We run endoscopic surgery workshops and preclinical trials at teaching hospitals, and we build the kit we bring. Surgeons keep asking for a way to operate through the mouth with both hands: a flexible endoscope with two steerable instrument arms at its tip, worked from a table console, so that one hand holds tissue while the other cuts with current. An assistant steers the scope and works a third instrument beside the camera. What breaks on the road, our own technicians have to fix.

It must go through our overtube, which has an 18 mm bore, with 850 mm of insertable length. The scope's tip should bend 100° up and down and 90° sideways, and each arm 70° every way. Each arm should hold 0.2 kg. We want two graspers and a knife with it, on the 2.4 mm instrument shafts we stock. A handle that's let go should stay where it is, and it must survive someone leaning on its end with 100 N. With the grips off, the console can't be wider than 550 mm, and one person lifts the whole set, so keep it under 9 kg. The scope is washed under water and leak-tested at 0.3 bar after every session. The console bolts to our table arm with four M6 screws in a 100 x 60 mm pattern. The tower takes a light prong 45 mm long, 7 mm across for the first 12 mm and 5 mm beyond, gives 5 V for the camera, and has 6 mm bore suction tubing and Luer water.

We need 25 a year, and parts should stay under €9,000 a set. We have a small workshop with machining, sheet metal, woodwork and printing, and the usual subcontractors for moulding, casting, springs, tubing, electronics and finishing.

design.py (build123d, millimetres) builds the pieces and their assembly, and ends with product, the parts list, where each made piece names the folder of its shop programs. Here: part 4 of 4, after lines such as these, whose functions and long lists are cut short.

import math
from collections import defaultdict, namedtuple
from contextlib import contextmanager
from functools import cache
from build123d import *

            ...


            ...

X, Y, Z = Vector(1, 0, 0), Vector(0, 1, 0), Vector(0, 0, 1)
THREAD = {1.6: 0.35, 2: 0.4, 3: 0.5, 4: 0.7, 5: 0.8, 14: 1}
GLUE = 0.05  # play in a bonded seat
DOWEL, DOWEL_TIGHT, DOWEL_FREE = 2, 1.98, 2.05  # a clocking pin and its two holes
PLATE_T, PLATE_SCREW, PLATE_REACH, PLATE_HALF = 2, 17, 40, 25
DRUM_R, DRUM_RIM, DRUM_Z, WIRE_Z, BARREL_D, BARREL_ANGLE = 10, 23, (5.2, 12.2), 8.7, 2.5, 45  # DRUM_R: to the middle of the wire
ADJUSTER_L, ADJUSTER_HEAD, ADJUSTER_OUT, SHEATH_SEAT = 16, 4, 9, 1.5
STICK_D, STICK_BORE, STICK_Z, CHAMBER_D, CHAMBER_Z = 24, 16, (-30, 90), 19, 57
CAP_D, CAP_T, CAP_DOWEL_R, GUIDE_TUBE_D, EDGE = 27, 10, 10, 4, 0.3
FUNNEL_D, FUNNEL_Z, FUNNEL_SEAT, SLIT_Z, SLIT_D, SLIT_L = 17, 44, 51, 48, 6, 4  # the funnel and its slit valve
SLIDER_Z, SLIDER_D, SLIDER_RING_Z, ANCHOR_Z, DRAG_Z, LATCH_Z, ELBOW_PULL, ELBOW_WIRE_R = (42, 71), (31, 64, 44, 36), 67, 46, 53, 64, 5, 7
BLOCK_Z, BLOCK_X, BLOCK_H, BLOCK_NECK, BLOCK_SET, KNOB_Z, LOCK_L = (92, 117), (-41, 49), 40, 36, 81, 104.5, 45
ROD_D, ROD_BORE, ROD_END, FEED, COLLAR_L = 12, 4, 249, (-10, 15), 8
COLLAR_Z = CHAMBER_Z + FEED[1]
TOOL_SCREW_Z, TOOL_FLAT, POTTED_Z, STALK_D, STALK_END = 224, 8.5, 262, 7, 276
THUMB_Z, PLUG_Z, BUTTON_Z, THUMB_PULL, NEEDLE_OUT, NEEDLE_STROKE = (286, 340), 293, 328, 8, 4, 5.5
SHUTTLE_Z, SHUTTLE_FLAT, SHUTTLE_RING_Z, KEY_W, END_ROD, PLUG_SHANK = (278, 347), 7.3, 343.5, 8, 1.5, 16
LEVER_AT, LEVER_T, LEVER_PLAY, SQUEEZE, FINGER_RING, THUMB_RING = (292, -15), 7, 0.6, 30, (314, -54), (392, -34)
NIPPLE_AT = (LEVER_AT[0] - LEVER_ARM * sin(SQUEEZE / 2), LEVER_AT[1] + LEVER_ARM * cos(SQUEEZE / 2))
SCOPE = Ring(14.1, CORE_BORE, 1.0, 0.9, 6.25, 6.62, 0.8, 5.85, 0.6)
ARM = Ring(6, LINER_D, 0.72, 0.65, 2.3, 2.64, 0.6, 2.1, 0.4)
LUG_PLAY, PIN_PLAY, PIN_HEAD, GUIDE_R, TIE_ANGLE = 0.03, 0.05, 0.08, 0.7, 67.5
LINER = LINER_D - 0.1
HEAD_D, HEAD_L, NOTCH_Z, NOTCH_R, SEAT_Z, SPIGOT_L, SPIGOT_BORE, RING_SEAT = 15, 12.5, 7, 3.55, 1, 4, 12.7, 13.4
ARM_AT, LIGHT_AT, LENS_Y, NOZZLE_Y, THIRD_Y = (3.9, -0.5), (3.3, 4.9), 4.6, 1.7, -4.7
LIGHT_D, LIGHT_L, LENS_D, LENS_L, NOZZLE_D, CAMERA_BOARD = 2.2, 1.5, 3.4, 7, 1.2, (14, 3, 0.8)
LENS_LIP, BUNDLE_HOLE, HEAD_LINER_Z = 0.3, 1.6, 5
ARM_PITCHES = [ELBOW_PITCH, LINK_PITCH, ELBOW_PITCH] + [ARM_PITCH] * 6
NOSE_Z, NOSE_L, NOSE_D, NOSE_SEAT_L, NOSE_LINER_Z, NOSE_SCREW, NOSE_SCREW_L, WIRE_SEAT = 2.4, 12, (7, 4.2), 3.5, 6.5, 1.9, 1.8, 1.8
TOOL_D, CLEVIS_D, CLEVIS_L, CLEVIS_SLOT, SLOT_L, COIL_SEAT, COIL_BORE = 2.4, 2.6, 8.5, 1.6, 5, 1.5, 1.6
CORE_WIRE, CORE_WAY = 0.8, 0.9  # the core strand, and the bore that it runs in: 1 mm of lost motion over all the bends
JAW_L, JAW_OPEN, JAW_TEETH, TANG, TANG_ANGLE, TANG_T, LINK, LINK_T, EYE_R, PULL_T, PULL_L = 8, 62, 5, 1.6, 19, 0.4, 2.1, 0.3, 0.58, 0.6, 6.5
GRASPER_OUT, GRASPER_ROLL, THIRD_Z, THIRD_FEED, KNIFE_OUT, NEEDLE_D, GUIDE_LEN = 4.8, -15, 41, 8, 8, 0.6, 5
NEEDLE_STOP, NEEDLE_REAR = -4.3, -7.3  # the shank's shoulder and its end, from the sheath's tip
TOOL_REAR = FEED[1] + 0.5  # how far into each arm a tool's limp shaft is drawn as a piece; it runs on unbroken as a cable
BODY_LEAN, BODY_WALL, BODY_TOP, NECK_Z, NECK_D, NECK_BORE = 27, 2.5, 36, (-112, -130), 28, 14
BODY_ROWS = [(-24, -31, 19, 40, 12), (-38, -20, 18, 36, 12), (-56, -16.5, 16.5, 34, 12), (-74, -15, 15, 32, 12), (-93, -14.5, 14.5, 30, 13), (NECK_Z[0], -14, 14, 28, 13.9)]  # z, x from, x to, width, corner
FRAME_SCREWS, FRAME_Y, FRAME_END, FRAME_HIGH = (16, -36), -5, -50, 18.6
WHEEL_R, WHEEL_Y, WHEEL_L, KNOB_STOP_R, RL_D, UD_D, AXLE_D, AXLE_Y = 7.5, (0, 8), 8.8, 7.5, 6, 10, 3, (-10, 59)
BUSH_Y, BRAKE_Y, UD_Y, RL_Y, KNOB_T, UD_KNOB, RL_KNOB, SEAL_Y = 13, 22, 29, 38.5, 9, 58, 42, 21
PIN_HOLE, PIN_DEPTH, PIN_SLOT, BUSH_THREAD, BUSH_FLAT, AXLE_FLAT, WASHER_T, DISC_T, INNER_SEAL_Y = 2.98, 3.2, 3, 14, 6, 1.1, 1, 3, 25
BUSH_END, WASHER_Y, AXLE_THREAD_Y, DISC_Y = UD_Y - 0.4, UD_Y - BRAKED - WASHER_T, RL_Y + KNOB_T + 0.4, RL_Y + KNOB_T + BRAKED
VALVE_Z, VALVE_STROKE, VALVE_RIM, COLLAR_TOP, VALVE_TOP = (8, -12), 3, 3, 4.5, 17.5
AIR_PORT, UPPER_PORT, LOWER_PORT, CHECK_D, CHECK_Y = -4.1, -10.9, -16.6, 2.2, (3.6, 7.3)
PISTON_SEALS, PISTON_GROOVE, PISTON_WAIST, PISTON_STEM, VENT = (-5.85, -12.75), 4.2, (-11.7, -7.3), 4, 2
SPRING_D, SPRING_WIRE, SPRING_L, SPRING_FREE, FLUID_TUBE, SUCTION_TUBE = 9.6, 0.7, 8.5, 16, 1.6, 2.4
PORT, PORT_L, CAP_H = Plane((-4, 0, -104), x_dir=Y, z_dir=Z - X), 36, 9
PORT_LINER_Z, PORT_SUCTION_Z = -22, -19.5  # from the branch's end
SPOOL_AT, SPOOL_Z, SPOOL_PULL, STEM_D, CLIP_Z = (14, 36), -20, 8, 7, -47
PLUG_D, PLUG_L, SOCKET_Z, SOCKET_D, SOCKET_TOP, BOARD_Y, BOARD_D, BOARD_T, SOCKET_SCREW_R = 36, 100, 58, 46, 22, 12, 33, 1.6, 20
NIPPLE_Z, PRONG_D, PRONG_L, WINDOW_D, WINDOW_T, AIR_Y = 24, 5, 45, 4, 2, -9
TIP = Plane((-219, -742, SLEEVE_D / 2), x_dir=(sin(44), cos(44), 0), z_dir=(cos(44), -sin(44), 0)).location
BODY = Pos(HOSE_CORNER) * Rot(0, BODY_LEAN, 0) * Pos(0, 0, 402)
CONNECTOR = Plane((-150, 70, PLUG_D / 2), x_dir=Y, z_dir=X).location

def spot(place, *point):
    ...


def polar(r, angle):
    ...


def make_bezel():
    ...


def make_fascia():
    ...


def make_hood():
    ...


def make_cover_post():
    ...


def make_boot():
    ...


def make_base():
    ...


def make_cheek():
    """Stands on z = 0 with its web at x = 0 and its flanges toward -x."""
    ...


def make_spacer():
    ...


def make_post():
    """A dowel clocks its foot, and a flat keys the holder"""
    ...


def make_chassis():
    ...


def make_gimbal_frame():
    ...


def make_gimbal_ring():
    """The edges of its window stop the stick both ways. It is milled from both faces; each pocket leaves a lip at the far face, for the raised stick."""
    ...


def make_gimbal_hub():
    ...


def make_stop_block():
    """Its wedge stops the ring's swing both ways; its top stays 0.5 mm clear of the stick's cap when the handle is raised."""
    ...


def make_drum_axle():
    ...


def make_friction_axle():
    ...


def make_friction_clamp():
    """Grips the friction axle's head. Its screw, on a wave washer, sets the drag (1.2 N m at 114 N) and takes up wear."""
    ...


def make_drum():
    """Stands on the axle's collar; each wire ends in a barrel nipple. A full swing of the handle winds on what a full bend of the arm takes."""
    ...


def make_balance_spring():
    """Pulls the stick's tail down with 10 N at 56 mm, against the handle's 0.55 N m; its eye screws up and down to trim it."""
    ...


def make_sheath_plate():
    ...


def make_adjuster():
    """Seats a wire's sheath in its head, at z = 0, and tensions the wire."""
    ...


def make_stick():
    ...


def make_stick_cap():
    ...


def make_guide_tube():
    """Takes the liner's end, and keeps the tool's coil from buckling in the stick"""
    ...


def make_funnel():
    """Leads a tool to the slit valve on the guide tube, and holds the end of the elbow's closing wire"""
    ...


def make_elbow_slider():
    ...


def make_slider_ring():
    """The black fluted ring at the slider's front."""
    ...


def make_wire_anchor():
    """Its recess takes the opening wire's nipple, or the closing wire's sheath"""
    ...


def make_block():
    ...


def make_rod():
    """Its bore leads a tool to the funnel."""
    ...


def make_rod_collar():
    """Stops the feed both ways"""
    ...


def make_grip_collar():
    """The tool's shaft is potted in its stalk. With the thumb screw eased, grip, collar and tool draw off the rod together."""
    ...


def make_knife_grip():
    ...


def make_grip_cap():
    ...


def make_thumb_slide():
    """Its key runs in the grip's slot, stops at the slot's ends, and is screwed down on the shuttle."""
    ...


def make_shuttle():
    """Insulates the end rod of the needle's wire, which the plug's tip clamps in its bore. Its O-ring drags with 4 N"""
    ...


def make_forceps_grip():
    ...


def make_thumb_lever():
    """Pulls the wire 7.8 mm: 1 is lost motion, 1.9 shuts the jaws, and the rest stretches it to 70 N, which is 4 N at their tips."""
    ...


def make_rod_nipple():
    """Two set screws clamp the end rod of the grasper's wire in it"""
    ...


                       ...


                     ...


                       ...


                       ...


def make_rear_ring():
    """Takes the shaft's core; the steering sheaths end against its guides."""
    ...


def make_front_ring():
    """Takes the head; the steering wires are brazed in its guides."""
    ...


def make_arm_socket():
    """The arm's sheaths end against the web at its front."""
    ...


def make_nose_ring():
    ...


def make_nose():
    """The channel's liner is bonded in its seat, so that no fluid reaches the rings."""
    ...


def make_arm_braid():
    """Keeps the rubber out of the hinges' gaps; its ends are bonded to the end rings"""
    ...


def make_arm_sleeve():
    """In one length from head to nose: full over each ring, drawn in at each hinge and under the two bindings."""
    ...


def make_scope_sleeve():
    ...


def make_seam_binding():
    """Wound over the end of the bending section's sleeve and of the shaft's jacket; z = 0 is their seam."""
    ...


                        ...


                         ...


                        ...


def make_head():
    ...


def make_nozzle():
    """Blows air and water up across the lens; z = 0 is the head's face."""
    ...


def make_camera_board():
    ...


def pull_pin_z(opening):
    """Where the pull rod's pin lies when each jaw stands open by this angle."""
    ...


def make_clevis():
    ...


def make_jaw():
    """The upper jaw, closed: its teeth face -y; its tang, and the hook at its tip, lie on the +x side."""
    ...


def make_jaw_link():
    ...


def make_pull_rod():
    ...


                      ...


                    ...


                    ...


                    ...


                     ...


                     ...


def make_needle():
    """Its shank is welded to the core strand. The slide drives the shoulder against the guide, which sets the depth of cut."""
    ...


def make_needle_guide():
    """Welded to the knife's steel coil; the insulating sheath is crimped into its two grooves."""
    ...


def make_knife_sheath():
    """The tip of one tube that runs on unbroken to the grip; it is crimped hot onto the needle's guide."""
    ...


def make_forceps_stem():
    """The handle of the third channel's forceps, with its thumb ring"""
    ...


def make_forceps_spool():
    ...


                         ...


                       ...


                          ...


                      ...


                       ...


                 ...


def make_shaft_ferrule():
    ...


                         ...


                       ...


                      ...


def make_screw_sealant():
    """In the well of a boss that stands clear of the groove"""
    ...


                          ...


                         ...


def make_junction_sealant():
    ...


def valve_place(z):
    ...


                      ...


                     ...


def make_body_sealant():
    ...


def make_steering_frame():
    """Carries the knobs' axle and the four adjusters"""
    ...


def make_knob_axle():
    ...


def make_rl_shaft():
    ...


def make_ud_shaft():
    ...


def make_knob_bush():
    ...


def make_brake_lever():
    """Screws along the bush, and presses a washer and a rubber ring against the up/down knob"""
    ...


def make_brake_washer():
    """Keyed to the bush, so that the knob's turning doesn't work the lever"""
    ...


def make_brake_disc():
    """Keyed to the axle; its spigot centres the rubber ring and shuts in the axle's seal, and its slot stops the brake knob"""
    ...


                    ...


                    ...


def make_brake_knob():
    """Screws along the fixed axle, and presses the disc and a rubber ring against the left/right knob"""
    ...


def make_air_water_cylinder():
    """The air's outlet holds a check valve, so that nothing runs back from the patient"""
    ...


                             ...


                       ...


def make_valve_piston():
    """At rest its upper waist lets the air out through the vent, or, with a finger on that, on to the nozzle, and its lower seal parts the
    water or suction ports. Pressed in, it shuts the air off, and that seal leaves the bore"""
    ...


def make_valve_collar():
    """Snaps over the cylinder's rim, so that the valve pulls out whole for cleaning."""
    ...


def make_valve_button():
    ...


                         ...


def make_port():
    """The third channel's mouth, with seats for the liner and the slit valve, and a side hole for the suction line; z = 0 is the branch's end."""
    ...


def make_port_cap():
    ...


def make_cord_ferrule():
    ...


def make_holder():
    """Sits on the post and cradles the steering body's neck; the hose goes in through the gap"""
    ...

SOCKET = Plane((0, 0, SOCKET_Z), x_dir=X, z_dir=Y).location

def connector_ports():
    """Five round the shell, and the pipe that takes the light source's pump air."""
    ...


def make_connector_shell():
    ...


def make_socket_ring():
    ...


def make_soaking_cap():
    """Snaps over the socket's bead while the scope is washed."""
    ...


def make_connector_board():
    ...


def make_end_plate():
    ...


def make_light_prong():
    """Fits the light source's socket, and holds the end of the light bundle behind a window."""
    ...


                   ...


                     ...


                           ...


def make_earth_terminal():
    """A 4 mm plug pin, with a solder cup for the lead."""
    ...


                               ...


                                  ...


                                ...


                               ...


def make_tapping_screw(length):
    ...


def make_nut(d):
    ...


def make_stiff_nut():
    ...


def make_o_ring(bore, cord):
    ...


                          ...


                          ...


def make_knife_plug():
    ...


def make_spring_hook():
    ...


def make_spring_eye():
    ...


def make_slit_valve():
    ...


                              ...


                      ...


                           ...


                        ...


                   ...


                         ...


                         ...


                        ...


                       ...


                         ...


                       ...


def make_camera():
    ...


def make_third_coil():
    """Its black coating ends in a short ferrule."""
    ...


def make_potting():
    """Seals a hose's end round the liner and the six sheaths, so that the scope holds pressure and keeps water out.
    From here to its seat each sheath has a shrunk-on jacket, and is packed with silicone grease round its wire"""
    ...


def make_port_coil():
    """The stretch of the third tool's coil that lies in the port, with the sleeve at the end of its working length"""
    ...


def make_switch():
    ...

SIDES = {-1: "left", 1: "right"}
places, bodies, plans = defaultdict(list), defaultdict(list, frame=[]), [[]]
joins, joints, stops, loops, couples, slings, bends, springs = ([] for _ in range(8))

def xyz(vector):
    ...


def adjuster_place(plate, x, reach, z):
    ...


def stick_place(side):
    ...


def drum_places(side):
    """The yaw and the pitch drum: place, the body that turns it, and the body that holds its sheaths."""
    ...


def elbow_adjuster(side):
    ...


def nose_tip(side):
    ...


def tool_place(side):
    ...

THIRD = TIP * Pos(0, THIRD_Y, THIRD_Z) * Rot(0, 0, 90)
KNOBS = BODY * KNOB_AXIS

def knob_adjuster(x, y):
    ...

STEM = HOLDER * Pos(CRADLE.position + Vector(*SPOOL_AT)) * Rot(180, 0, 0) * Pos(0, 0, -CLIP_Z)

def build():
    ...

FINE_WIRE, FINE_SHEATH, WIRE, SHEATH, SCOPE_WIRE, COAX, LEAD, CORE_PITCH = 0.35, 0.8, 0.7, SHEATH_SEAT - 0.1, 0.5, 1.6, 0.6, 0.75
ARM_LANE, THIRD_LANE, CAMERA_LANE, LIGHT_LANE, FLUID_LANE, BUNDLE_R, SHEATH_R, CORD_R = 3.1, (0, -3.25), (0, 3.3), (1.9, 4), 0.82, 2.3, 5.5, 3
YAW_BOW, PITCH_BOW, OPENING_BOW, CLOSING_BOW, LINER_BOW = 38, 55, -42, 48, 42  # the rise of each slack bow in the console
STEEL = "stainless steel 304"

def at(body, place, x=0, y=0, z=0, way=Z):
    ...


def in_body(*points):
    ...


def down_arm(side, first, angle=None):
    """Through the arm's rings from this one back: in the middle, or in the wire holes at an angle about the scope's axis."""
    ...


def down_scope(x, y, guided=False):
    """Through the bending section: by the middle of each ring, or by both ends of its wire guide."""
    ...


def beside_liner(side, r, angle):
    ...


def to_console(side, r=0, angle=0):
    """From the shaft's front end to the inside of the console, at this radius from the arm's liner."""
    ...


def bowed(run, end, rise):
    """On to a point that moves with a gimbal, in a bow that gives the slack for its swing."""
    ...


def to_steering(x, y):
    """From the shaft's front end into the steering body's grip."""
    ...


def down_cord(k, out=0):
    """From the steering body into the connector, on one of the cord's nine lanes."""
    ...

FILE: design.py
def cables():
    found = []

    def lay(d, finish, *runs):
        found.append({"d": d, "finish": finish, "through": [point for run in runs for point in run]})

    def sheathed(wire, run, rear):
        """A wire that runs on beyond its coil sheath; gives the wire's way."""
        lay(SHEATH, "blackened steel", run)
        if wire:
            lay(wire, STEEL, run, rear)
        return run + rear

    def arm_wire(side, ring, angle, way_in, rear, rise):
        """way_in: the sheath's last points in the console."""
        front, middle = down_arm(side, ring, angle), down_scope(*beside_liner(side, ARM.wire_r, angle))
        lay(FINE_SHEATH, "blackened steel", front[-2:], middle)
        lay(FINE_WIRE, STEEL, front, middle, sheathed(WIRE, bowed(to_console(side, BUNDLE_R, angle), way_in[0], rise) + way_in[1:], rear))

    def adjusted(body, seat, rear):
        """The sheath's way into an adjuster, and the wire's way on from it."""
        return [at(body, seat, z=z) for z in (-3, 3.9)], [at(body, seat, z=ADJUSTER_L), *rear]

    def wound(plate, fixed, moving, x, z, r, wrap, beside=0):
        """Onto a drum, and round it to the nipple."""
        way = math.copysign(1, x)
        return [at(fixed, plate, way * r, 0.5, z + way * beside, -Y)] + [at(moving, plate, way * r * cos(a), -r * sin(a), z + way * beside, (-way * sin(a), -cos(a), 0)) for a in (*range(45, wrap - 20, 45), wrap)]

    for side, name in SIDES.items():
        stick, last, stick_body, slider, handle = stick_place(side), len(ARM_PITCHES), f"{name} stick", f"{name} elbow slider", f"{name} handle"
        for (plate, moving, fixed), angles, rise in zip(drum_places(side), ((0, 180), (90, 270)), (YAW_BOW, PITCH_BOW)):
            for angle, x in zip(angles, (-DRUM_R, DRUM_R)):
                arm_wire(side, last, angle, *adjusted(fixed, adjuster_place(plate, x, PLATE_REACH, WIRE_Z), wound(plate, fixed, moving, x, WIRE_Z, DRUM_R, BARREL_ANGLE)), rise)
        outward, tail = 90 + side * 45, STICK_Z[0] - CAP_T - 3
        arm_wire(side, 1, outward, *adjusted(stick_body, elbow_adjuster(side), [at(slider, stick, 0, -ELBOW_WIRE_R, ANCHOR_Z + 1.4)]), OPENING_BOW)
        # The closing wire is fast in the funnel, and the slider pushes its sheath away from there.
        sheath = [at(body, stick, 0, ELBOW_WIRE_R, z) for body, z in ((stick_body, tail), (stick_body, STICK_Z[0]), (slider, ANCHOR_Z - 0.55))]
        arm_wire(side, 1, outward + 180, sheath, [at(stick_body, stick, 0, ELBOW_WIRE_R, CHAMBER_Z - 1)], CLOSING_BOW)
        for ring, angle in ((3, outward + 90), (3, outward - 90), (1, TIE_ANGLE - side * 90)):  # two ties keep the forearm parallel to the scope; the third is taut when the elbow is open
            lay(FINE_WIRE, STEEL, down_arm(side, ring, angle)[:-1])
        channel = down_arm(side, last)[1:] + down_scope(*beside_liner(side, 0, 0)) + bowed(to_console(side), at(stick_body, stick, z=tail), LINER_BOW) + [at(stick_body, stick, z=SLIT_Z - 0.05)]
        lay(LINER, "white plastic", [at(f"{name} nose", nose_tip(side), z=NOSE_LINER_Z - NOSE_L - 0.05, way=-Z)], channel)
        # The grasper's shaft is a steel torque coil lined with PTFE; the knife's is a steel coil in one unbroken PTFE sheath, which insulates
        # it from the tip to the plastic grip. Both are potted in the grip's collar, the PTFE etched first.
        potted = [at(handle, stick, z=z) for z in (COLLAR_Z, POTTED_Z)]
        for d, finish in zip((TOOL_D, COIL_BORE - GLUE), (STEEL, "clear")[::-side]):
            lay(d, finish, [at(f"{name} tool", nose_tip(side), z=-TOOL_REAR - 0.02, way=-Z)], channel[4:], potted)
        start, end = (("grasper pull rod", pull_pin_z(JAW_OPEN) - PULL_L), ("thumb lever", NIPPLE_AT[1], NIPPLE_AT[0] + 3)) if side < 0 else (("needle", NEEDLE_REAR), ("thumb slide", 0, PLUG_Z + 3))
        end = at(end[0], stick, 0, *end[1:])
        lay(CORE_WIRE, STEEL, [at(start[0], tool_place(side), z=start[1], way=-Z)], channel, potted, [end])
        lay(END_ROD, STEEL, [at(handle, stick, z=z) for z in (POTTED_Z + 1, STALK_END)], [end])  # a pipe crimped on the strand, so that it can push

    for body, y, angles in (("left-right wheel", WHEEL_Y[0], (0, 180)), ("up-down wheel", WHEEL_Y[1], (90, 270))):
        for angle, x in zip(angles, (-WHEEL_R, WHEEL_R)):
            front = down_scope(*polar(SCOPE.wire_r, angle), True)
            way_in, rear = adjusted("frame", knob_adjuster(x, y), wound(KNOBS, "frame", body, x, y, WHEEL_R, 265, SCOPE_WIRE / 2))
            run = front[-1:] + to_steering(*polar(SHEATH_R, angle)) + in_body((0.75 * x, 0.7 * y, -86, 0, 0, 1)) + way_in
            lay(SCOPE_WIRE, STEEL, front[:-1], sheathed(0, run, rear))

    mouth, cap_top = BODY * PORT.location, PORT_L + CAP_H + THIRD_FEED + 3
    channel = down_scope(*THIRD_LANE) + to_steering(*THIRD_LANE)[:-1] + [at("frame", mouth, z=z) for z in (7, PORT_L + PORT_LINER_Z - 0.05)]
    outside = [at("third feed", mouth, z=cap_top + 0.05), at("frame", mouth, 9, -2, cap_top + 8, X), at("frame", mouth, 19, -4, cap_top - 4, -Z), at("frame", STEM, -16, -16, -60, Z), at("frame", STEM, -8, -24, 8, Z), at("frame", STEM, -4, -12, 26, (0.3, 1, 0)), at("frame", STEM, z=12, way=-Z), at("frame", STEM, z=0.05, way=-Z)]
    tail = at("third tool", TIP, 0, THIRD_Y, SEAT_Z + 0.45, -Z)
    lay(LINER, "white plastic", [at("head", TIP, 0, THIRD_Y, z, -Z) for z in (HEAD_LINER_Z - 0.05, SEAT_Z)], channel)  # bonded in a seat at each end
    lay(TOOL_D, "black plastic", [tail], channel, [at("third feed", mouth, z=PORT_L - 10.05)])  # a coil, coated outside and lined with PTFE
    lay(TOOL_D, "black plastic", outside)
    lay(CORE_WIRE, STEEL, [at("third grasper pull rod", THIRD, z=pull_pin_z(JAW_OPEN) - PULL_L, way=-Z), tail], channel, outside, [at("spool", STEM, z=SPOOL_Z + 1.6, way=-Z)])

    under_frame = lambda x: in_body((x, -10.5, -72, 0, 0, 1), (x - 2, -11, -30, 0, 0, 1))
    to_board = lambda x, y: [at("frame", CONNECTOR, x, 3, SOCKET_Z - 22), at("frame", CONNECTOR * SOCKET, x, y, BOARD_Y - 0.05)]
    to_port = lambda name: [at("frame", CONNECTOR * connector_ports()[name], z=z) for z in (-6, -2)]
    to_connector = lambda dx: down_scope(CAMERA_LANE[0] + dx, CAMERA_LANE[1])[1:] + to_steering(CAMERA_LANE[0] + dx, CAMERA_LANE[1]) + under_frame(dx) + down_cord(4, dx)
    lay(COAX, "grey plastic", to_connector(0))  # the camera cable's screen and jacket
    for k, finish in ((-1, "#d8c020 plastic"), (0, "#c03020 plastic"), (1, "black plastic")):  # its cores: video in a 75 ohm coax, 5 V, ground with the screens
        pad = at("head", TIP, CORE_PITCH * k, LENS_Y - CAMERA_BOARD[2] / 2 - LEAD / 2, HEAD_L - LENS_LIP - LENS_L - CAMERA_BOARD[0] + 1.5, -Z)
        lay(LEAD, finish, [pad], to_connector(k * (COAX - LEAD) / 2.2), to_board(8, -4 - 2.2 * k))
    for way, k in ((-1, 3), (1, 5)):
        x, y = way * LIGHT_LANE[0], LIGHT_LANE[1]
        bore = [at("head", TIP, way * LIGHT_AT[0], LIGHT_AT[1], z, -Z) for z in (HEAD_L - LIGHT_L - 0.05, SEAT_Z)]
        lay(1.4, "#d8c890 plastic", bore, down_scope(x, y), to_steering(x, y), under_frame(2.2 * way), down_cord(k), [at("frame", CONNECTOR, 0.8 * way, 0, z) for z in (50, PLUG_L - 8, PLUG_L + 2.95 + PRONG_L - WINDOW_T)])

    port = lambda valve, z, way, out: at("frame", BODY, BODY_ROWS[0][1] - z, way * (CHECK_Y[1] + 0.1 if z == AIR_PORT else 5.6), VALVE_Z[valve], Y * way * out)
    air, water = "#8ab4e0 plastic", "#7cc8a0 plastic"
    nozzle = [at("head", TIP, 0, NOZZLE_Y, z, -Z) for z in (HEAD_L - 3.05, SEAT_Z, -2)]
    lay(NOZZLE_D, air, nozzle)  # air and water meet in a Y behind the head
    for y, finish, z, grip in ((FLUID_LANE, air, AIR_PORT, in_body((-10.8, 5.4, -72, 0, 0, 1), (-13, 5.8, -50, 0, 0, 1), (-16, 12.5, -28, -0.3, 0.2, 1), (-23.5, 12, -16.5, -0.8, -0.3, 0.8))), (-FLUID_LANE, water, UPPER_PORT, in_body((-11, 3.5, -72, 0, 0, 1), (-13, 3.8, -50, 0, 0, 1), (-19.3, 10.3, -18, -0.2, 0, 1)))):
        lay(FLUID_TUBE, finish, nozzle[-1:], down_scope(0, y), to_steering(0, y), grip, [port(1, z, 1, -1)])
    lay(FLUID_TUBE, air, [port(1, AIR_PORT, -1, 1)], in_body((-22.5, -12, -15, 1, -0.1, -0.4), (-12, -12, -16, 1, 0, 0)), down_cord(6), [at("frame", CONNECTOR, 0, AIR_Y, 60)], to_port("pump air"))
    lay(FLUID_TUBE, air, [at("frame", CONNECTOR, 0, AIR_Y, 60, -Z), at("frame", CONNECTOR, -3, -2, 34, (-0.3, 0.5, -1))], to_port("bottle air"))  # a branch of the pump's air presses the water out of its bottle
    lay(FLUID_TUBE, water, [port(1, LOWER_PORT, -1, 1)], in_body((-12.5, -10, -12, 1, -1, 0)), down_cord(7), to_port("water"))
    lay(SUCTION_TUBE, "white plastic", [at("frame", mouth, 0, -y, PORT_L + PORT_SUCTION_Z, -Y) for y in (2, 8)], in_body((-7.5, -6.5, -76, 0, -0.4, 1), (-8.5, -10, -58, 0, 0, 1), (-15, -14.8, -24, -0.2, 0, 1), (-16, -14, 0, 0.1, 0.2, 1)), [port(0, LOWER_PORT, -1, -1)])
    lay(SUCTION_TUBE, "white plastic", [port(0, UPPER_PORT, 1, 1)], in_body((-17.5, 12.5, 2.5, 0.5, 0, -1), (-14.8, 5, -2.5, 0, -1, 0), (-13, -8, -3, 0.4, -1, -0.3)), down_cord(8), to_port("suction"))

    for k, finish in ((-0.5, "white plastic"), (0.5, "black plastic")):  # each switch's signal and ground
        gap = CORE_PITCH * k
        lay(LEAD, finish, in_body((-12 + 4 * k, 0, BODY_TOP - 8.05, 0, 0, -1), (gap - 13, -9, 20, 0, -1, -1), (gap - 8, -13, 0, 0, 0, -1)), down_cord(0, gap), to_board(6, 7 + 2.2 * k))
        lay(LEAD, finish, in_body((10.95, 4 * k, 16, -1, 0, 0), (2, gap, 21.2, -1, -0.2, 0.3), (-3 - gap, -6, 22.5, 0, -1, 0), (-4 - gap, -13, 10, 0, 0, -1), (-4 - gap, -13, -2, 0, 0, -1)), down_cord(1, gap), to_board(10, 3 + 2.2 * k))
    lay(0.8, "#58a838 plastic", in_body((6, -7.45, -30, 0, 0, 1), (3, -11, -20, -0.3, -1, 1)), down_cord(2), to_port("earth"))
    return found


def copies(piece, shape):
    return [place * shape for place in places[piece]]


def made(folder, material, **words):
    return {"folder": folder, "material": material, **words}


def bought(name, **words):
    return {"bought": name, **words}


def thread(male, d, start, end):
    return {"male": male, "d": d, "pitch": THREAD[d], "from": xyz(start), "to": xyz(end)}


if __name__ == "__main__":
    build()
    assembly = Compound(children=[
        *copies("Bezel", make_bezel()),  # Bezel
        *copies("Fascia", make_fascia()),  # Fascia
        *copies("Hood", make_hood()),  # Hood
        *copies("Cover post", make_cover_post()),  # Cover post
        *copies("Boot", make_boot()),  # Boot
        *copies("Base", make_base()),  # Base
        *copies("Cheek", make_cheek()),  # Cheek
        *copies("Spacer", make_spacer()),  # Spacer
        *copies("Post", make_post()),  # Post
        *copies("Chassis", make_chassis()),  # Chassis
        *copies("Gimbal frame", make_gimbal_frame()),  # Gimbal frame
        *copies("Gimbal ring", make_gimbal_ring()),  # Gimbal ring
        *copies("Gimbal hub", make_gimbal_hub()),  # Gimbal hub
        *copies("Stop block", make_stop_block()),  # Stop block
        *copies("Drum axle", make_drum_axle()),  # Drum axle
        *copies("Friction axle", make_friction_axle()),  # Friction axle
        *copies("Friction clamp", make_friction_clamp()),  # Friction clamp
        *copies("Drum", make_drum()),  # Drum
        *copies("Balance spring", make_balance_spring()),  # Balance spring
        *copies("Sheath plate", make_sheath_plate()),  # Sheath plate
        *copies("Adjuster", make_adjuster()),  # Adjuster
        *copies("Stick", make_stick()),  # Stick
        *copies("Stick cap", make_stick_cap()),  # Stick cap
        *copies("Guide tube", make_guide_tube()),  # Guide tube
        *copies("Funnel", make_funnel()),  # Funnel
        *copies("Elbow slider", make_elbow_slider()),  # Elbow slider
        *copies("Slider ring", make_slider_ring()),  # Slider ring
        *copies("Wire anchor", make_wire_anchor()),  # Wire anchor
        *copies("Block", make_block()),  # Block
        *copies("Rod", make_rod()),  # Rod
        *copies("Rod collar", make_rod_collar()),  # Rod collar
        *copies("Grip collar", make_grip_collar()),  # Grip collar
        *copies("Knife grip", make_knife_grip()),  # Knife grip
        *copies("Grip cap", make_grip_cap()),  # Grip cap
        *copies("Thumb slide", make_thumb_slide()),  # Thumb slide
        *copies("Shuttle", make_shuttle()),  # Shuttle
        *copies("Forceps grip", make_forceps_grip()),  # Forceps grip
        *copies("Thumb lever", make_thumb_lever()),  # Thumb lever
        *copies("Rod nipple", make_rod_nipple()),  # Rod nipple
        *copies("Head", make_head()),  # Head
        *copies("Nozzle", make_nozzle()),  # Nozzle
        *copies("Camera board", make_camera_board()),  # Camera board
        *copies("Front ring", make_front_ring()),  # Front ring
        *copies("Scope ring", make_scope_ring()),  # Scope ring
        *copies("Rear ring", make_rear_ring()),  # Rear ring
        *copies("Scope pin", make_scope_pin()),  # Scope pin
        *copies("Scope sleeve", make_scope_sleeve()),  # Scope sleeve
        *copies("Arm socket", make_arm_socket()),  # Arm socket
        *copies("Elbow ring", make_elbow_ring()),  # Elbow ring
        *copies("Elbow link", make_elbow_link()),  # Elbow link
        *copies("Arm ring", make_arm_ring()),  # Arm ring
        *copies("Nose ring", make_nose_ring()),  # Nose ring
        *copies("Arm pin", make_arm_pin()),  # Arm pin
        *copies("Key pin", make_key_pin()),  # Key pin
        *copies("Arm sleeve", make_arm_sleeve()),  # Arm sleeve
        *copies("Nose", make_nose()),  # Nose
        *copies("Clevis", make_clevis()),  # Clevis
        *copies("Jaw", make_jaw()),  # Jaw
        *copies("Jaw link", make_jaw_link()),  # Jaw link
        *copies("Pull rod", make_pull_rod()),  # Pull rod
        *copies("Jaw pin", make_jaw_pin()),  # Jaw pin
        *copies("Tang pin", make_tang_pin()),  # Tang pin
        *copies("Pull pin", make_pull_pin()),  # Pull pin
        *copies("Needle guide", make_needle_guide()),  # Needle guide
        *copies("Needle", make_needle()),  # Needle
        *copies("Knife sheath", make_knife_sheath()),  # Knife sheath
        *copies("Forceps stem", make_forceps_stem()),  # Forceps stem
        *copies("Forceps spool", make_forceps_spool()),  # Forceps spool
        *copies("Shaft jacket", make_shaft_jacket()),  # Shaft jacket
        *copies("Shaft ferrule", make_shaft_ferrule()),  # Shaft ferrule
        *copies("Shaft boot", make_shaft_boot()),  # Shaft boot
        *copies("Hose ferrule", make_hose_ferrule()),  # Hose ferrule
        *copies("Junction near half", make_junction_near()),  # Junction near half
        *copies("Junction far half", make_junction_far()),  # Junction far half
        *copies("Body near half", make_body_near()),  # Body near half
        *copies("Body far half", make_body_far()),  # Body far half
        *copies("Steering frame", make_steering_frame()),  # Steering frame
        *copies("Knob axle", make_knob_axle()),  # Knob axle
        *copies("Left-right shaft", make_rl_shaft()),  # Left-right shaft
        *copies("Up-down shaft", make_ud_shaft()),  # Up-down shaft
        *copies("Knob bush", make_knob_bush()),  # Knob bush
        *copies("Brake lever", make_brake_lever()),  # Brake lever
        *copies("Brake washer", make_brake_washer()),  # Brake washer
        *copies("Brake disc", make_brake_disc()),  # Brake disc
        *copies("Up-down knob", make_ud_knob()),  # Up-down knob
        *copies("Left-right knob", make_rl_knob()),  # Left-right knob
        *copies("Brake knob", make_brake_knob()),  # Brake knob
        *copies("Air-water cylinder", make_air_water_cylinder()),  # Air-water cylinder
        *copies("Suction cylinder", make_suction_cylinder()),  # Suction cylinder
        *copies("Valve plug", make_valve_plug()),  # Valve plug
        *copies("Valve collar", make_valve_collar()),  # Valve collar
        *copies("Valve piston", make_valve_piston()),  # Valve piston
        *copies("Valve spring", make_valve_spring()),  # Valve spring
        *copies("Valve button", make_valve_button()),  # Valve button
        *copies("Port", make_port()),  # Port
        *copies("Port cap", make_port_cap()),  # Port cap
        *copies("Cord ferrule", make_cord_ferrule()),  # Cord ferrule
        *copies("Cord boot", make_cord_boot()),  # Cord boot
        *copies("Holder", make_holder()),  # Holder
        *copies("Connector shell", make_connector_shell()),  # Connector shell
        *copies("Socket ring", make_socket_ring()),  # Socket ring
        *copies("Soaking cap", make_soaking_cap()),  # Soaking cap
        *copies("Connector board", make_connector_board()),  # Connector board
        *copies("End plate", make_end_plate()),  # End plate
        *copies("Light prong", make_light_prong()),  # Light prong
        *copies("Nipple", make_nipple()),  # Nipple
        *copies("Air pipe", make_air_pipe()),  # Air pipe
        *copies("Suction nipple", make_suction_nipple()),  # Suction nipple
        *copies("Earth terminal", make_earth_terminal()),  # Earth terminal
        *copies("Bearing outer ring", make_bearing_outer()),  # Bearing outer ring
        *copies("Bearing inner ring", make_bearing_inner()),  # Bearing inner ring
        *copies("Plate screw", make_cap_screw(3, 8)),  # Plate screw
        *copies("Clamp foot screw", make_cap_screw(3, 16)),  # Clamp foot screw
        *copies("Clamp screw", make_cap_screw(4, 25)),  # Clamp screw
        *copies("Wave washer", make_wave_washer()),  # Wave washer
        *copies("Leg screw", make_cap_screw(5, 16)),  # Leg screw
        *copies("Stop screw", make_cap_screw(5, 35)),  # Stop screw
        *copies("Cover screw", make_cap_screw(4, 35)),  # Cover screw
        *copies("Cheek screw", make_cap_screw(5, 25)),  # Cheek screw
        *copies("Hood screw", make_button_screw(4, 8)),  # Hood screw
        *copies("Base screw", make_sunk_screw(5, 16)),  # Base screw
        *copies("Base nut", make_stiff_nut()),  # Base nut
        *copies("Long set screw", make_set_screw(3, 8)),  # Long set screw
        *copies("Axle screw", make_set_screw(4, 8)),  # Axle screw
        *copies("Drag screw", make_set_screw(4, 20)),  # Drag screw
        *copies("Nipple screw", make_set_screw(2, 2.5)),  # Nipple screw
        *copies("Nose screw", make_set_screw(1.6, NOSE_SCREW_L)),  # Nose screw
        *copies("Shell screw", make_tapping_screw(9.5)),  # Shell screw
        *copies("Socket screw", make_tapping_screw(6.5)),  # Socket screw
        *copies("Lock nut", make_nut(4)),  # Lock nut
        *copies("Axle nut", make_nut(3)),  # Axle nut
        *copies("Insert", make_insert()),  # Insert
        *copies("Stop pin", make_dowel(3, 6)),  # Stop pin
        *copies("Stick pin", make_dowel(3, 6)),  # Stick pin
        *copies("Dowel", make_dowel(DOWEL, 6)),  # Dowel
        *copies("Lever pin", make_dowel(3, 14)),  # Lever pin
        *copies("Lever ring", make_o_ring(3, 2)),  # Lever ring
        *copies("Shuttle ring", make_o_ring(14, 1)),  # Shuttle ring
        *copies("Up-down brake ring", make_o_ring(14, 2)),  # Up-down brake ring
        *copies("Left-right brake ring", make_o_ring(20, 2)),  # Left-right brake ring
        *copies("Up-down seal", make_o_ring(8.5, 1)),  # Up-down seal
        *copies("Left-right seal", make_o_ring(5, 0.7)),  # Left-right seal
        *copies("Axle seal", make_o_ring(3, 1)),  # Axle seal
        *copies("Piston seal", make_o_ring(PISTON_GROOVE, 1)),  # Piston seal
        *copies("Slide screw", make_button_screw(3, 14)),  # Slide screw
        *copies("Latch screw", make_thumb_screw(12)),  # Latch screw
        *copies("Holder screw", make_thumb_screw(8)),  # Holder screw
        *copies("Tool screw", make_thumb_screw(6)),  # Tool screw
        *copies("Lock knob", make_lock_knob()),  # Lock knob
        *copies("Spring hook", make_spring_hook()),  # Spring hook
        *copies("Spring eye", make_spring_eye()),  # Spring eye
        *copies("Slit valve", make_slit_valve()),  # Slit valve
        *copies("Check valve", make_check_valve()),  # Check valve
        *copies("Leak valve", make_leak_valve()),  # Leak valve
        *copies("Knife plug", make_knife_plug()),  # Knife plug
        *copies("Remote switch", make_switch()),  # Remote switch
        *copies("Camera", make_camera()),  # Camera
        *copies("Light window", make_light_window()),  # Light window
        *copies("Prong window", make_prong_window()),  # Prong window
        *copies("Grasper coil", make_grasper_coil()),  # Grasper coil
        *copies("Third coil", make_third_coil()),  # Third coil
        *copies("Port coil", make_port_coil()),  # Port coil
        *copies("Knife coil", make_knife_coil()),  # Knife coil
        *copies("Arm braid", make_arm_braid()),  # Arm braid
        *copies("Scope braid", make_scope_braid()),  # Scope braid
        *copies("Arm binding", make_arm_binding()),  # Arm binding
        *copies("Head binding", make_head_binding()),  # Head binding
        *copies("Seam binding", make_seam_binding()),  # Seam binding
        *copies("Potting", make_potting()),  # Potting
        *copies("Junction sealant", make_junction_sealant()),  # Junction sealant
        *copies("Body sealant", make_body_sealant()),  # Body sealant
        *copies("Screw sealant", make_screw_sealant()),  # Screw sealant
        *copies("Shaft core", make_shaft_core()),  # Shaft core
        *copies("Steering hose", make_steering_hose()),  # Steering hose
        *copies("Left hose", make_left_hose()),  # Left hose
        *copies("Right hose", make_right_hose()),  # Right hose
        *copies("Supply cord", make_cord()),  # Supply cord
    ])

    pieces = {
        "Bezel": made("bezel", "ABS", finish="#efefed paint"),
        "Fascia": made("fascia", "ABS", finish="#4a4e5c paint"),
        "Hood": made("hood", "ABS", finish="#efefed paint"),
        "Cover post": made("cover_post", "ABS", finish="white plastic"),
        "Boot": made("boot", "silicone", finish="black rubber"),
        "Base": made("base", "aluminium 6061-T6"),
        "Cheek": made("cheek", "stainless steel 304"),
        "Spacer": made("spacer", "aluminium 6061-T6"),
        "Post": made("post", "stainless steel 303"),
        "Chassis": made("chassis", "aluminium 5052-H32"),
        "Gimbal frame": made("gimbal_frame", "aluminium 6061-T6"),
        "Gimbal ring": made("gimbal_ring", "aluminium 6061-T6"),
        "Gimbal hub": made("gimbal_hub", "aluminium 6061-T6"),
        "Stop block": made("stop_block", "aluminium 6061-T6"),
        "Drum axle": made("drum_axle", "stainless steel 420"),
        "Friction axle": made("friction_axle", "stainless steel 420"),
        "Friction clamp": made("friction_clamp", "acetal (POM)", finish="white plastic"),
        "Drum": made("drum", "brass C360"),
        "Balance spring": made("balance_spring", "spring steel"),
        "Sheath plate": made("sheath_plate", "stainless steel 304", threads=[thread(False, 4, (x, PLATE_REACH, WIRE_Z), (x, PLATE_REACH + PLATE_T, WIRE_Z)) for x in (-DRUM_R, DRUM_R)]),
        "Adjuster": made("adjuster", "brass C360", threads=[thread(True, 4, Z * ADJUSTER_HEAD, Z * ADJUSTER_L)]),
        "Stick": made("stick", "stainless steel 303"),
        "Stick cap": made("stick_cap", "aluminium 6061-T6", threads=[thread(False, 4, (0, -ELBOW_WIRE_R, -CAP_T), (0, -ELBOW_WIRE_R, 0))]),
        "Guide tube": made("guide_tube", "stainless steel 304"),

        "Funnel": made("funnel", "stainless steel 303"),
        "Elbow slider": made("elbow_slider", "aluminium 6061-T6"),
        "Slider ring": made("slider_ring", "ABS", finish="black plastic"),
        "Wire anchor": made("wire_anchor", "stainless steel 303"),
        "Block": made("block", "acetal (POM)", finish="white plastic"),
        "Rod": made("rod", "aluminium 7075-T6"),
        "Rod collar": made("rod_collar", "brass C360"),
        "Grip collar": made("grip_collar", "FR4", finish="#dcdcbc plastic"),
        "Knife grip": made("knife_grip", "ABS", finish="black plastic"),
        "Grip cap": made("grip_cap", "ABS", finish="black plastic"),
        "Thumb slide": made("thumb_slide", "acetal (POM)", finish="white plastic"),
        "Shuttle": made("shuttle", "acetal (POM)", finish="black plastic"),
        "Forceps grip": made("forceps_grip", "PA12", finish="black plastic"),
        "Thumb lever": made("thumb_lever", "PA12", finish="black plastic"),
        "Rod nipple": made("rod_nipple", "brass C360"),
        "Head": made("head", "stainless steel 303"),
        "Nozzle": made("nozzle", "stainless steel 303"),
        "Camera board": made("camera_board", "FR4"),
        "Front ring": made("front_ring", "stainless steel 304"),
        "Scope ring": made("scope_ring", "stainless steel 304"),
        "Rear ring": made("rear_ring", "stainless steel 304"),
        "Scope pin": made("scope_pin", "stainless steel 304"),
        "Scope sleeve": made("scope_sleeve", "rubber FKM", finish="black rubber"),
        "Arm socket": made("arm_socket", "stainless steel 304"),
        "Elbow ring": made("elbow_ring", "stainless steel 304"),
        "Elbow link": made("elbow_link", "stainless steel 304"),
        "Arm ring": made("arm_ring", "stainless steel 304"),
        "Nose ring": made("nose_ring", "stainless steel 304"),
        "Arm pin": made("arm_pin", "stainless steel 304"),
        "Key pin": made("key_pin", "stainless steel 304"),
        "Arm sleeve": made("arm_sleeve", "silicone", finish="black rubber"),
        "Nose": made("nose", "PPSU", finish="black plastic"),
        "Clevis": made("clevis", "stainless steel 304"),
        "Jaw": made("jaw", "stainless steel 420"),
        "Jaw link": made("jaw_link", "stainless steel 420"),
        "Pull rod": made("pull_rod", "stainless steel 420"),
        "Jaw pin": made("jaw_pin", "stainless steel 304"),
        "Tang pin": made("tang_pin", "stainless steel 304"),
        "Pull pin": made("pull_pin", "stainless steel 304"),
        "Needle guide": made("needle_guide", "stainless steel 304"),
        "Needle": made("needle", "stainless steel 304"),
        "Knife sheath": made("knife_sheath", "PTFE", finish="clear", flexible=True, set=True),
        "Forceps stem": made("forceps_stem", "PA12", finish="black plastic"),
        "Forceps spool": made("forceps_spool", "PA12", finish="black plastic"),
        "Shaft jacket": made("shaft_jacket", "TPU", finish="black plastic"),
        "Shaft ferrule": made("shaft_ferrule", "stainless steel 303"),
        "Shaft boot": made("shaft_boot", "rubber EPDM", finish="black rubber"),
        "Hose ferrule": made("hose_ferrule", "stainless steel 303"),
        "Junction near half": made("junction_near", "PA12", finish="black plastic"),
        "Junction far half": made("junction_far", "PA12", finish="black plastic"),
        "Body near half": made("body_near", "PA12", finish="black plastic"),
        "Body far half": made("body_far", "PA12", finish="black plastic"),
        "Steering frame": made("steering_frame", "stainless steel 304", threads=[thread(False, AXLE_D, Z * 0, Z * PLATE_T)] + [thread(False, 4, (x, -FRAME_END, y - FRAME_Y + PLATE_T), (x, PLATE_T - FRAME_END, y - FRAME_Y + PLATE_T)) for x in (-WHEEL_R, WHEEL_R) for y in WHEEL_Y]),
        "Knob axle": made("knob_axle", "stainless steel 304", threads=[thread(True, AXLE_D, Z * AXLE_Y[0], Z * FRAME_Y), thread(True, AXLE_D, Z * AXLE_THREAD_Y, Z * AXLE_Y[1])]),
        "Left-right shaft": made("rl_shaft", "stainless steel 303"),
        "Up-down shaft": made("ud_shaft", "stainless steel 303"),
        "Knob bush": made("knob_bush", "brass C360", threads=[thread(True, BUSH_THREAD, Z * (BRAKE_Y - 0.4), Z * BUSH_END)]),
        "Brake lever": made("brake_lever", "acetal (POM)", finish="black plastic", threads=[thread(False, BUSH_THREAD, Z * BRAKE_Y, Z * WASHER_Y)]),
        "Brake washer": made("brake_washer", "stainless steel 304"),
        "Brake disc": made("brake_disc", "brass C360"),
        "Up-down knob": made("ud_knob", "acetal (POM)", finish="black plastic"),
        "Left-right knob": made("rl_knob", "acetal (POM)", finish="black plastic"),
        "Brake knob": made("brake_knob", "acetal (POM)", finish="black plastic", threads=[thread(False, AXLE_D, Z * 0, Z * 7)]),
        "Air-water cylinder": made("air_water_cylinder", "stainless steel 303"),
        "Suction cylinder": made("suction_cylinder", "stainless steel 303"),
        "Valve plug": made("valve_plug", "stainless steel 303"),
        "Valve collar": made("valve_collar", "silicone", finish="black rubber"),
        "Valve piston": made("valve_piston", "stainless steel 303"),
        "Valve spring": made("valve_spring", "stainless steel 304"),
        "Valve button": made("valve_button", "PPSU", finish="black plastic"),
        "Port": made("port", "stainless steel 303"),
        "Port cap": made("port_cap", "silicone", finish="black rubber"),
        "Cord ferrule": made("cord_ferrule", "stainless steel 303"),
        "Cord boot": made("cord_boot", "rubber EPDM", finish="black rubber"),
        "Holder": made("holder", "PA12", finish="black plastic"),
        "Connector shell": made("connector_shell", "PA12", finish="black plastic"),
        "Socket ring": made("socket_ring", "stainless steel 303"),
        "Soaking cap": made("soaking_cap", "silicone", finish="black rubber"),
        "Connector board": made("connector_board", "FR4"),
        "End plate": made("end_plate", "stainless steel 303"),
        "Light prong": made("light_prong", "stainless steel 303"),
        "Nipple": made("nipple", "stainless steel 303"),
        "Air pipe": made("air_pipe", "stainless steel 303"),
        "Suction nipple": made("suction_nipple", "stainless steel 303"),
        "Earth terminal": made("earth_terminal", "brass C360"),
        "Bearing outer ring": bought("BEARING 608"),
        "Bearing inner ring": bought("BEARING 608"),
        "Plate screw": bought("ISO4762 M3x8"),
        "Clamp foot screw": bought("ISO4762 M3x16"),
        "Clamp screw": bought("ISO4762 M4x25"),
        "Wave washer": bought("DIN137 M4"),
        "Leg screw": bought("ISO4762 M5x16"),
        "Stop screw": bought("ISO4762 M5x35"),
        "Cover screw": bought("ISO4762 M4x35"),
        "Cheek screw": bought("ISO4762 M5x25"),
        "Hood screw": bought("ISO7380 M4x8"),
        "Base screw": bought("ISO10642 M5x16"),
        "Base nut": bought("ISO7040 M5"),
        "Long set screw": bought("ISO4026 M3x8", material="stainless steel 304"),
        "Axle screw": bought("ISO4026 M4x8"),
        "Drag screw": bought("nylon-tipped set screw M4 x 20", material="steel C45", finish="blackened steel", grams=1.5, threads=[thread(True, 4, Z * 0, Z * -20)]),
        "Nipple screw": bought("ISO4026 M2x2.5"),
        "Nose screw": bought("miniature set screw M1.6 x 1.8", material="stainless steel 303", finish="blackened steel", grams=0.02, threads=[thread(True, 1.6, Z * 0, Z * -NOSE_SCREW_L)]),
        "Shell screw": bought("TAPPING 2.2x9.5"),
        "Socket screw": bought("TAPPING 2.2x6.5"),
        "Lock nut": bought("ISO4035 M4", material="stainless steel 304"),
        "Axle nut": bought("ISO4035 M3", material="stainless steel 304"),
        "Insert": bought("INSERT M3x4"),
        "Stop pin": bought("ISO2338 3x6", material="stainless steel 304"),
        "Stick pin": bought("ISO2338 3x6"),
        "Dowel": bought("ISO2338 2x6"),
        "Lever pin": bought("ISO2338 3x14"),
        "Lever ring": bought("ORING 3x2"),
        "Shuttle ring": bought("ORING 14x1"),
        "Up-down brake ring": bought("ORING 14x2"),
        "Left-right brake ring": bought("ORING 20x2"),
        "Up-down seal": bought("ORING 8.5x1"),
        "Left-right seal": bought("ORING 5x0.7"),
        "Axle seal": bought("ORING 3x1"),
        "Piston seal": bought("ORING 4.2x1"),
        "Slide screw": bought("nylon button head screw M3 x 14", material="PA6", finish="black plastic", grams=0.2, threads=[thread(True, 3, Z * 0, Z * -14)]),
        "Latch screw": bought("knurled thumb screw M3 x 12, with collar, head 12 x 7.5", material="stainless steel 303", finish="black plastic", grams=4, threads=[thread(True, 3, Z * 0, Z * -12)]),
        "Holder screw": bought("knurled thumb screw M3 x 8, with collar, head 12 x 7.5", material="stainless steel 303", grams=4, threads=[thread(True, 3, Z * 0, Z * -8)]),
        "Tool screw": bought("knurled thumb screw M3 x 6, with collar, head 12 x 7.5", material="stainless steel 303", grams=4, threads=[thread(True, 3, Z * 0, Z * -6)]),
        "Lock knob": bought("knurled knob screw M5 x 45, head 20", material="PA6", finish="black plastic", grams=11, threads=[thread(True, 5, Z * 0, Z * -LOCK_L)]),
        "Spring hook": bought("grooved post for a tension spring, M4", material="stainless steel 303", grams=4, threads=[thread(True, 4, Z * 0, Z * -7)]),
        "Spring eye": bought("eye post for a tension spring, M4 x 20", material="stainless steel 303", grams=2, threads=[thread(True, 4, Z * -3, Z * -18)]),
        "Slit valve": bought("self-closing cross-slit valve 6 x 4, for instruments to 2.6", material="silicone", finish="white plastic", grams=0.1),
        "Check valve": bought("duckbill check valve cartridge 2.2 x 3.7", material="silicone", grams=0.02),
        "Leak valve": bought("self-closing leak-test valve, 4 mm shank", material="stainless steel 303", grams=2),
        "Knife plug": bought("4 mm electrosurgical plug pin with shroud, in an insulating M5 shank with a contact tip", material="PPSU", finish="black plastic", grams=3, threads=[thread(True, 5, Z * 0, Z * -PLUG_SHANK)]),
        "Remote switch": bought("sealed push button 9 mm, 24 V 50 mA", material="PBT-GF30", finish="black plastic", grams=2),
        "Camera": bought("1/10 inch self-timed CMOS video module with 140 degree lens, 3.4 x 7, 5 V 20 mA", material="glass", finish="#10141c plastic", grams=0.2),
        "Light window": bought("glass diffusing lens 2.2 x 1.5", material="glass", finish="#fffbe8 plastic", grams=0.02),
        "Prong window": bought("glass window 4 x 2", material="glass", finish="clear", grams=0.06),
        "Grasper coil": bought("multilayer torque coil 2.4 x 1.6, PTFE-lined to 0.9", material="stainless steel 304", grams=0.2, flexible=True),
        "Third coil": bought("coated torque coil 2.4 x 1.6, PTFE-lined to 0.9", material="stainless steel 304", finish="black plastic", grams=0.6, flexible=True),
        "Port coil": bought("coated torque coil 2.4 x 1.6, with its stop sleeve", material="stainless steel 304", finish="black plastic", grams=0.4),
        "Knife coil": bought("multilayer torque coil 1.55 x 0.9", material="stainless steel 304", grams=0.2, flexible=True),
        "Arm braid": bought("sleeve braided from 0.02 flat stainless wire and aramid yarn, 6 bore", material="fabric", finish="grey plastic", grams=0.15),
        "Scope braid": bought("sleeve braided from 0.02 flat stainless wire and aramid yarn, 14 bore", material="fabric", finish="grey plastic", grams=1),
        "Arm binding": bought("polyester thread 0.1, set in epoxy", material="PETG", finish="black plastic", grams=0.01, flexible=True),
        "Head binding": bought("polyester thread 0.1, set in epoxy", material="PETG", finish="black plastic", grams=0.03, flexible=True),
        "Seam binding": bought("polyester thread 0.1, set in epoxy", material="PETG", finish="black plastic", grams=0.15, flexible=True),
        "Potting": bought("medical polyurethane potting compound", material="TPU", grams=0.3),
        "Junction sealant": bought("neutral-cure silicone sealant, laid on primer", material="silicone", finish="black rubber", grams=0.55),
        "Body sealant": bought("neutral-cure silicone sealant, laid on primer", material="silicone", finish="black rubber", grams=1.1),
        "Screw sealant": bought("neutral-cure silicone sealant, laid on primer", material="silicone", finish="black rubber", grams=0.02),
        "Shaft core": bought("stainless strip spiral tube with braid, 13.3 x 12.5", material="stainless steel 304", grams=85, flexible=True),
        "Steering hose": bought("spiral-reinforced polyurethane hose 15 x 12.5", material="TPU", finish="black rubber", grams=50, flexible=True),
        "Left hose": bought("polyurethane hose 9 x 7", material="TPU", finish="black rubber", grams=14, flexible=True),
        "Right hose": bought("polyurethane hose 9 x 7", material="TPU", finish="black rubber", grams=14, flexible=True),
        "Supply cord": bought("spiral-reinforced polyurethane hose 12 x 9.5", material="TPU", finish="black rubber", grams=70, flexible=True),
    }

    def both(**moves):
        return {f"{side} {name.replace('_', ' ')}": value for side in SIDES.values() for name, value in moves.items()}

    def flow(medium, bar, valve, name, bore):
        """Through a valve, from the end of one tube to the end of the other."""
        ends = [xyz(spot(BODY * valve_place(VALVE_Z[valve]), 0, y, z)) for y, z in ((-5, LOWER_PORT), (5, UPPER_PORT))]
        return {"of": medium, "bar": bar, "in": ends[0], "out": ends[1], "open": {name: VALVE_STROKE}, "shut": {name: 0}, "bore": round(bore, 1)}

    product = {
        "name": "Olympus EndoSAMURAI",
        "yearly": 25,
        "pieces": pieces,
        "bodies": dict(bodies),
        "joins": joins,
        "joints": joints,
        "stops": stops,
        "loops": loops,
        "couples": couples,
        "slings": slings,
        "bends": bends,
        "springs": springs,
        # One rail: 5 V, under 100 mA, from the video processor to the connector board's pins. It feeds the identity memory there, and through
        # a screened cable the camera board and the camera (20 mA), whose video comes back on a 75 ohm coax in that cable, matched at both ends.
        # The two remote switches close the board's FREEZE and STORE pins to ground, each by a twin lead; an earth lead joins the steering frame
        # to the connector's terminal. The knife's core strand takes the generator's current from the plug on its slide, and lies in PTFE or
        # solid plastic all the way. There is no motor or encoder: hands work every axis through wires, and set the knobs' two brakes.
        "cables": cables(),
        "order": plans[0],  # wires, tubes and leads are threaded as each length goes together, and hooked on before its cover closes
        "stands": False,
        "mounted": ["Base-1"],
        "tools": [{"on": "Clevis-1", "at": xyz(spot(tool_place(-1), 0, 0, JAW_L)), "payload_kg": 0.2}, {"on": "Needle-1", "at": xyz(spot(tool_place(1), 0, 0, NEEDLE_OUT)), "payload_kg": 0.2}],
        "show": [
            {"move": {**both(elbow=-ELBOW_PULL), "thumb lever": SQUEEZE, "thumb slide": -THUMB_PULL, "spool": SPOOL_PULL}, "seconds": 0.8},
            {"move": {"up-down knob": 70, "left-right knob": 50, "air-water valve": VALVE_STROKE}, "seconds": 1.2},
            {"move": {**both(elbow=0), "thumb lever": 0, "spool": 0, "air-water valve": 0, "third feed": 6}, "seconds": 0.8},
            {"move": {"left handle pitch": -12, "left handle yaw": -5, "left rod.slide": 8, "left rod.turn": 90, "spool": SPOOL_PULL}, "seconds": 1},
            {"move": {"thumb lever": SQUEEZE}, "seconds": 0.4},
            {"move": {"left handle pitch": 20, "left rod.slide": 2, "third feed": -4, "thumb slide": 0, "right handle yaw": -14}, "seconds": 1},
            {"move": {"right handle yaw": 10, "right handle pitch": -8, "right rod.slide": 7, "right rod.turn": 90}, "seconds": 1},
            {"move": {**both(handle_pitch=0, handle_yaw=0), "left rod.slide": 0, "left rod.turn": 0, "right rod.slide": 0, "right rod.turn": 0, "thumb lever": 0, "spool": 0, "third feed": 0, "up-down knob": 0, "left-right knob": 0}, "seconds": 1.2},
        ],
        "spec": {
            "grams": 7500,
            "volts": 5,
            "work": [{"drive": "thumb lever", "by": "finger", "out": "grasper upper jaw", "travel": JAW_OPEN, "newtons": 15}, {"drive": "left rod.slide", "by": "hand", "out": "left tool.slide", "travel": FEED[1] - FEED[0], "newtons": 5}],
            "flows": [flow("water", 0.45, 1, "air-water valve", FLUID_TUBE - 0.4), flow("air", 0.6, 0, "suction valve", SUCTION_TUBE - 0.4)],
            "loads": [{"on": "Nose-1", "newtons": 2, "way": [0, 0, -1]}, {"on": "Nose-2", "newtons": 2, "way": [0, 0, -1]}],
        },
    }
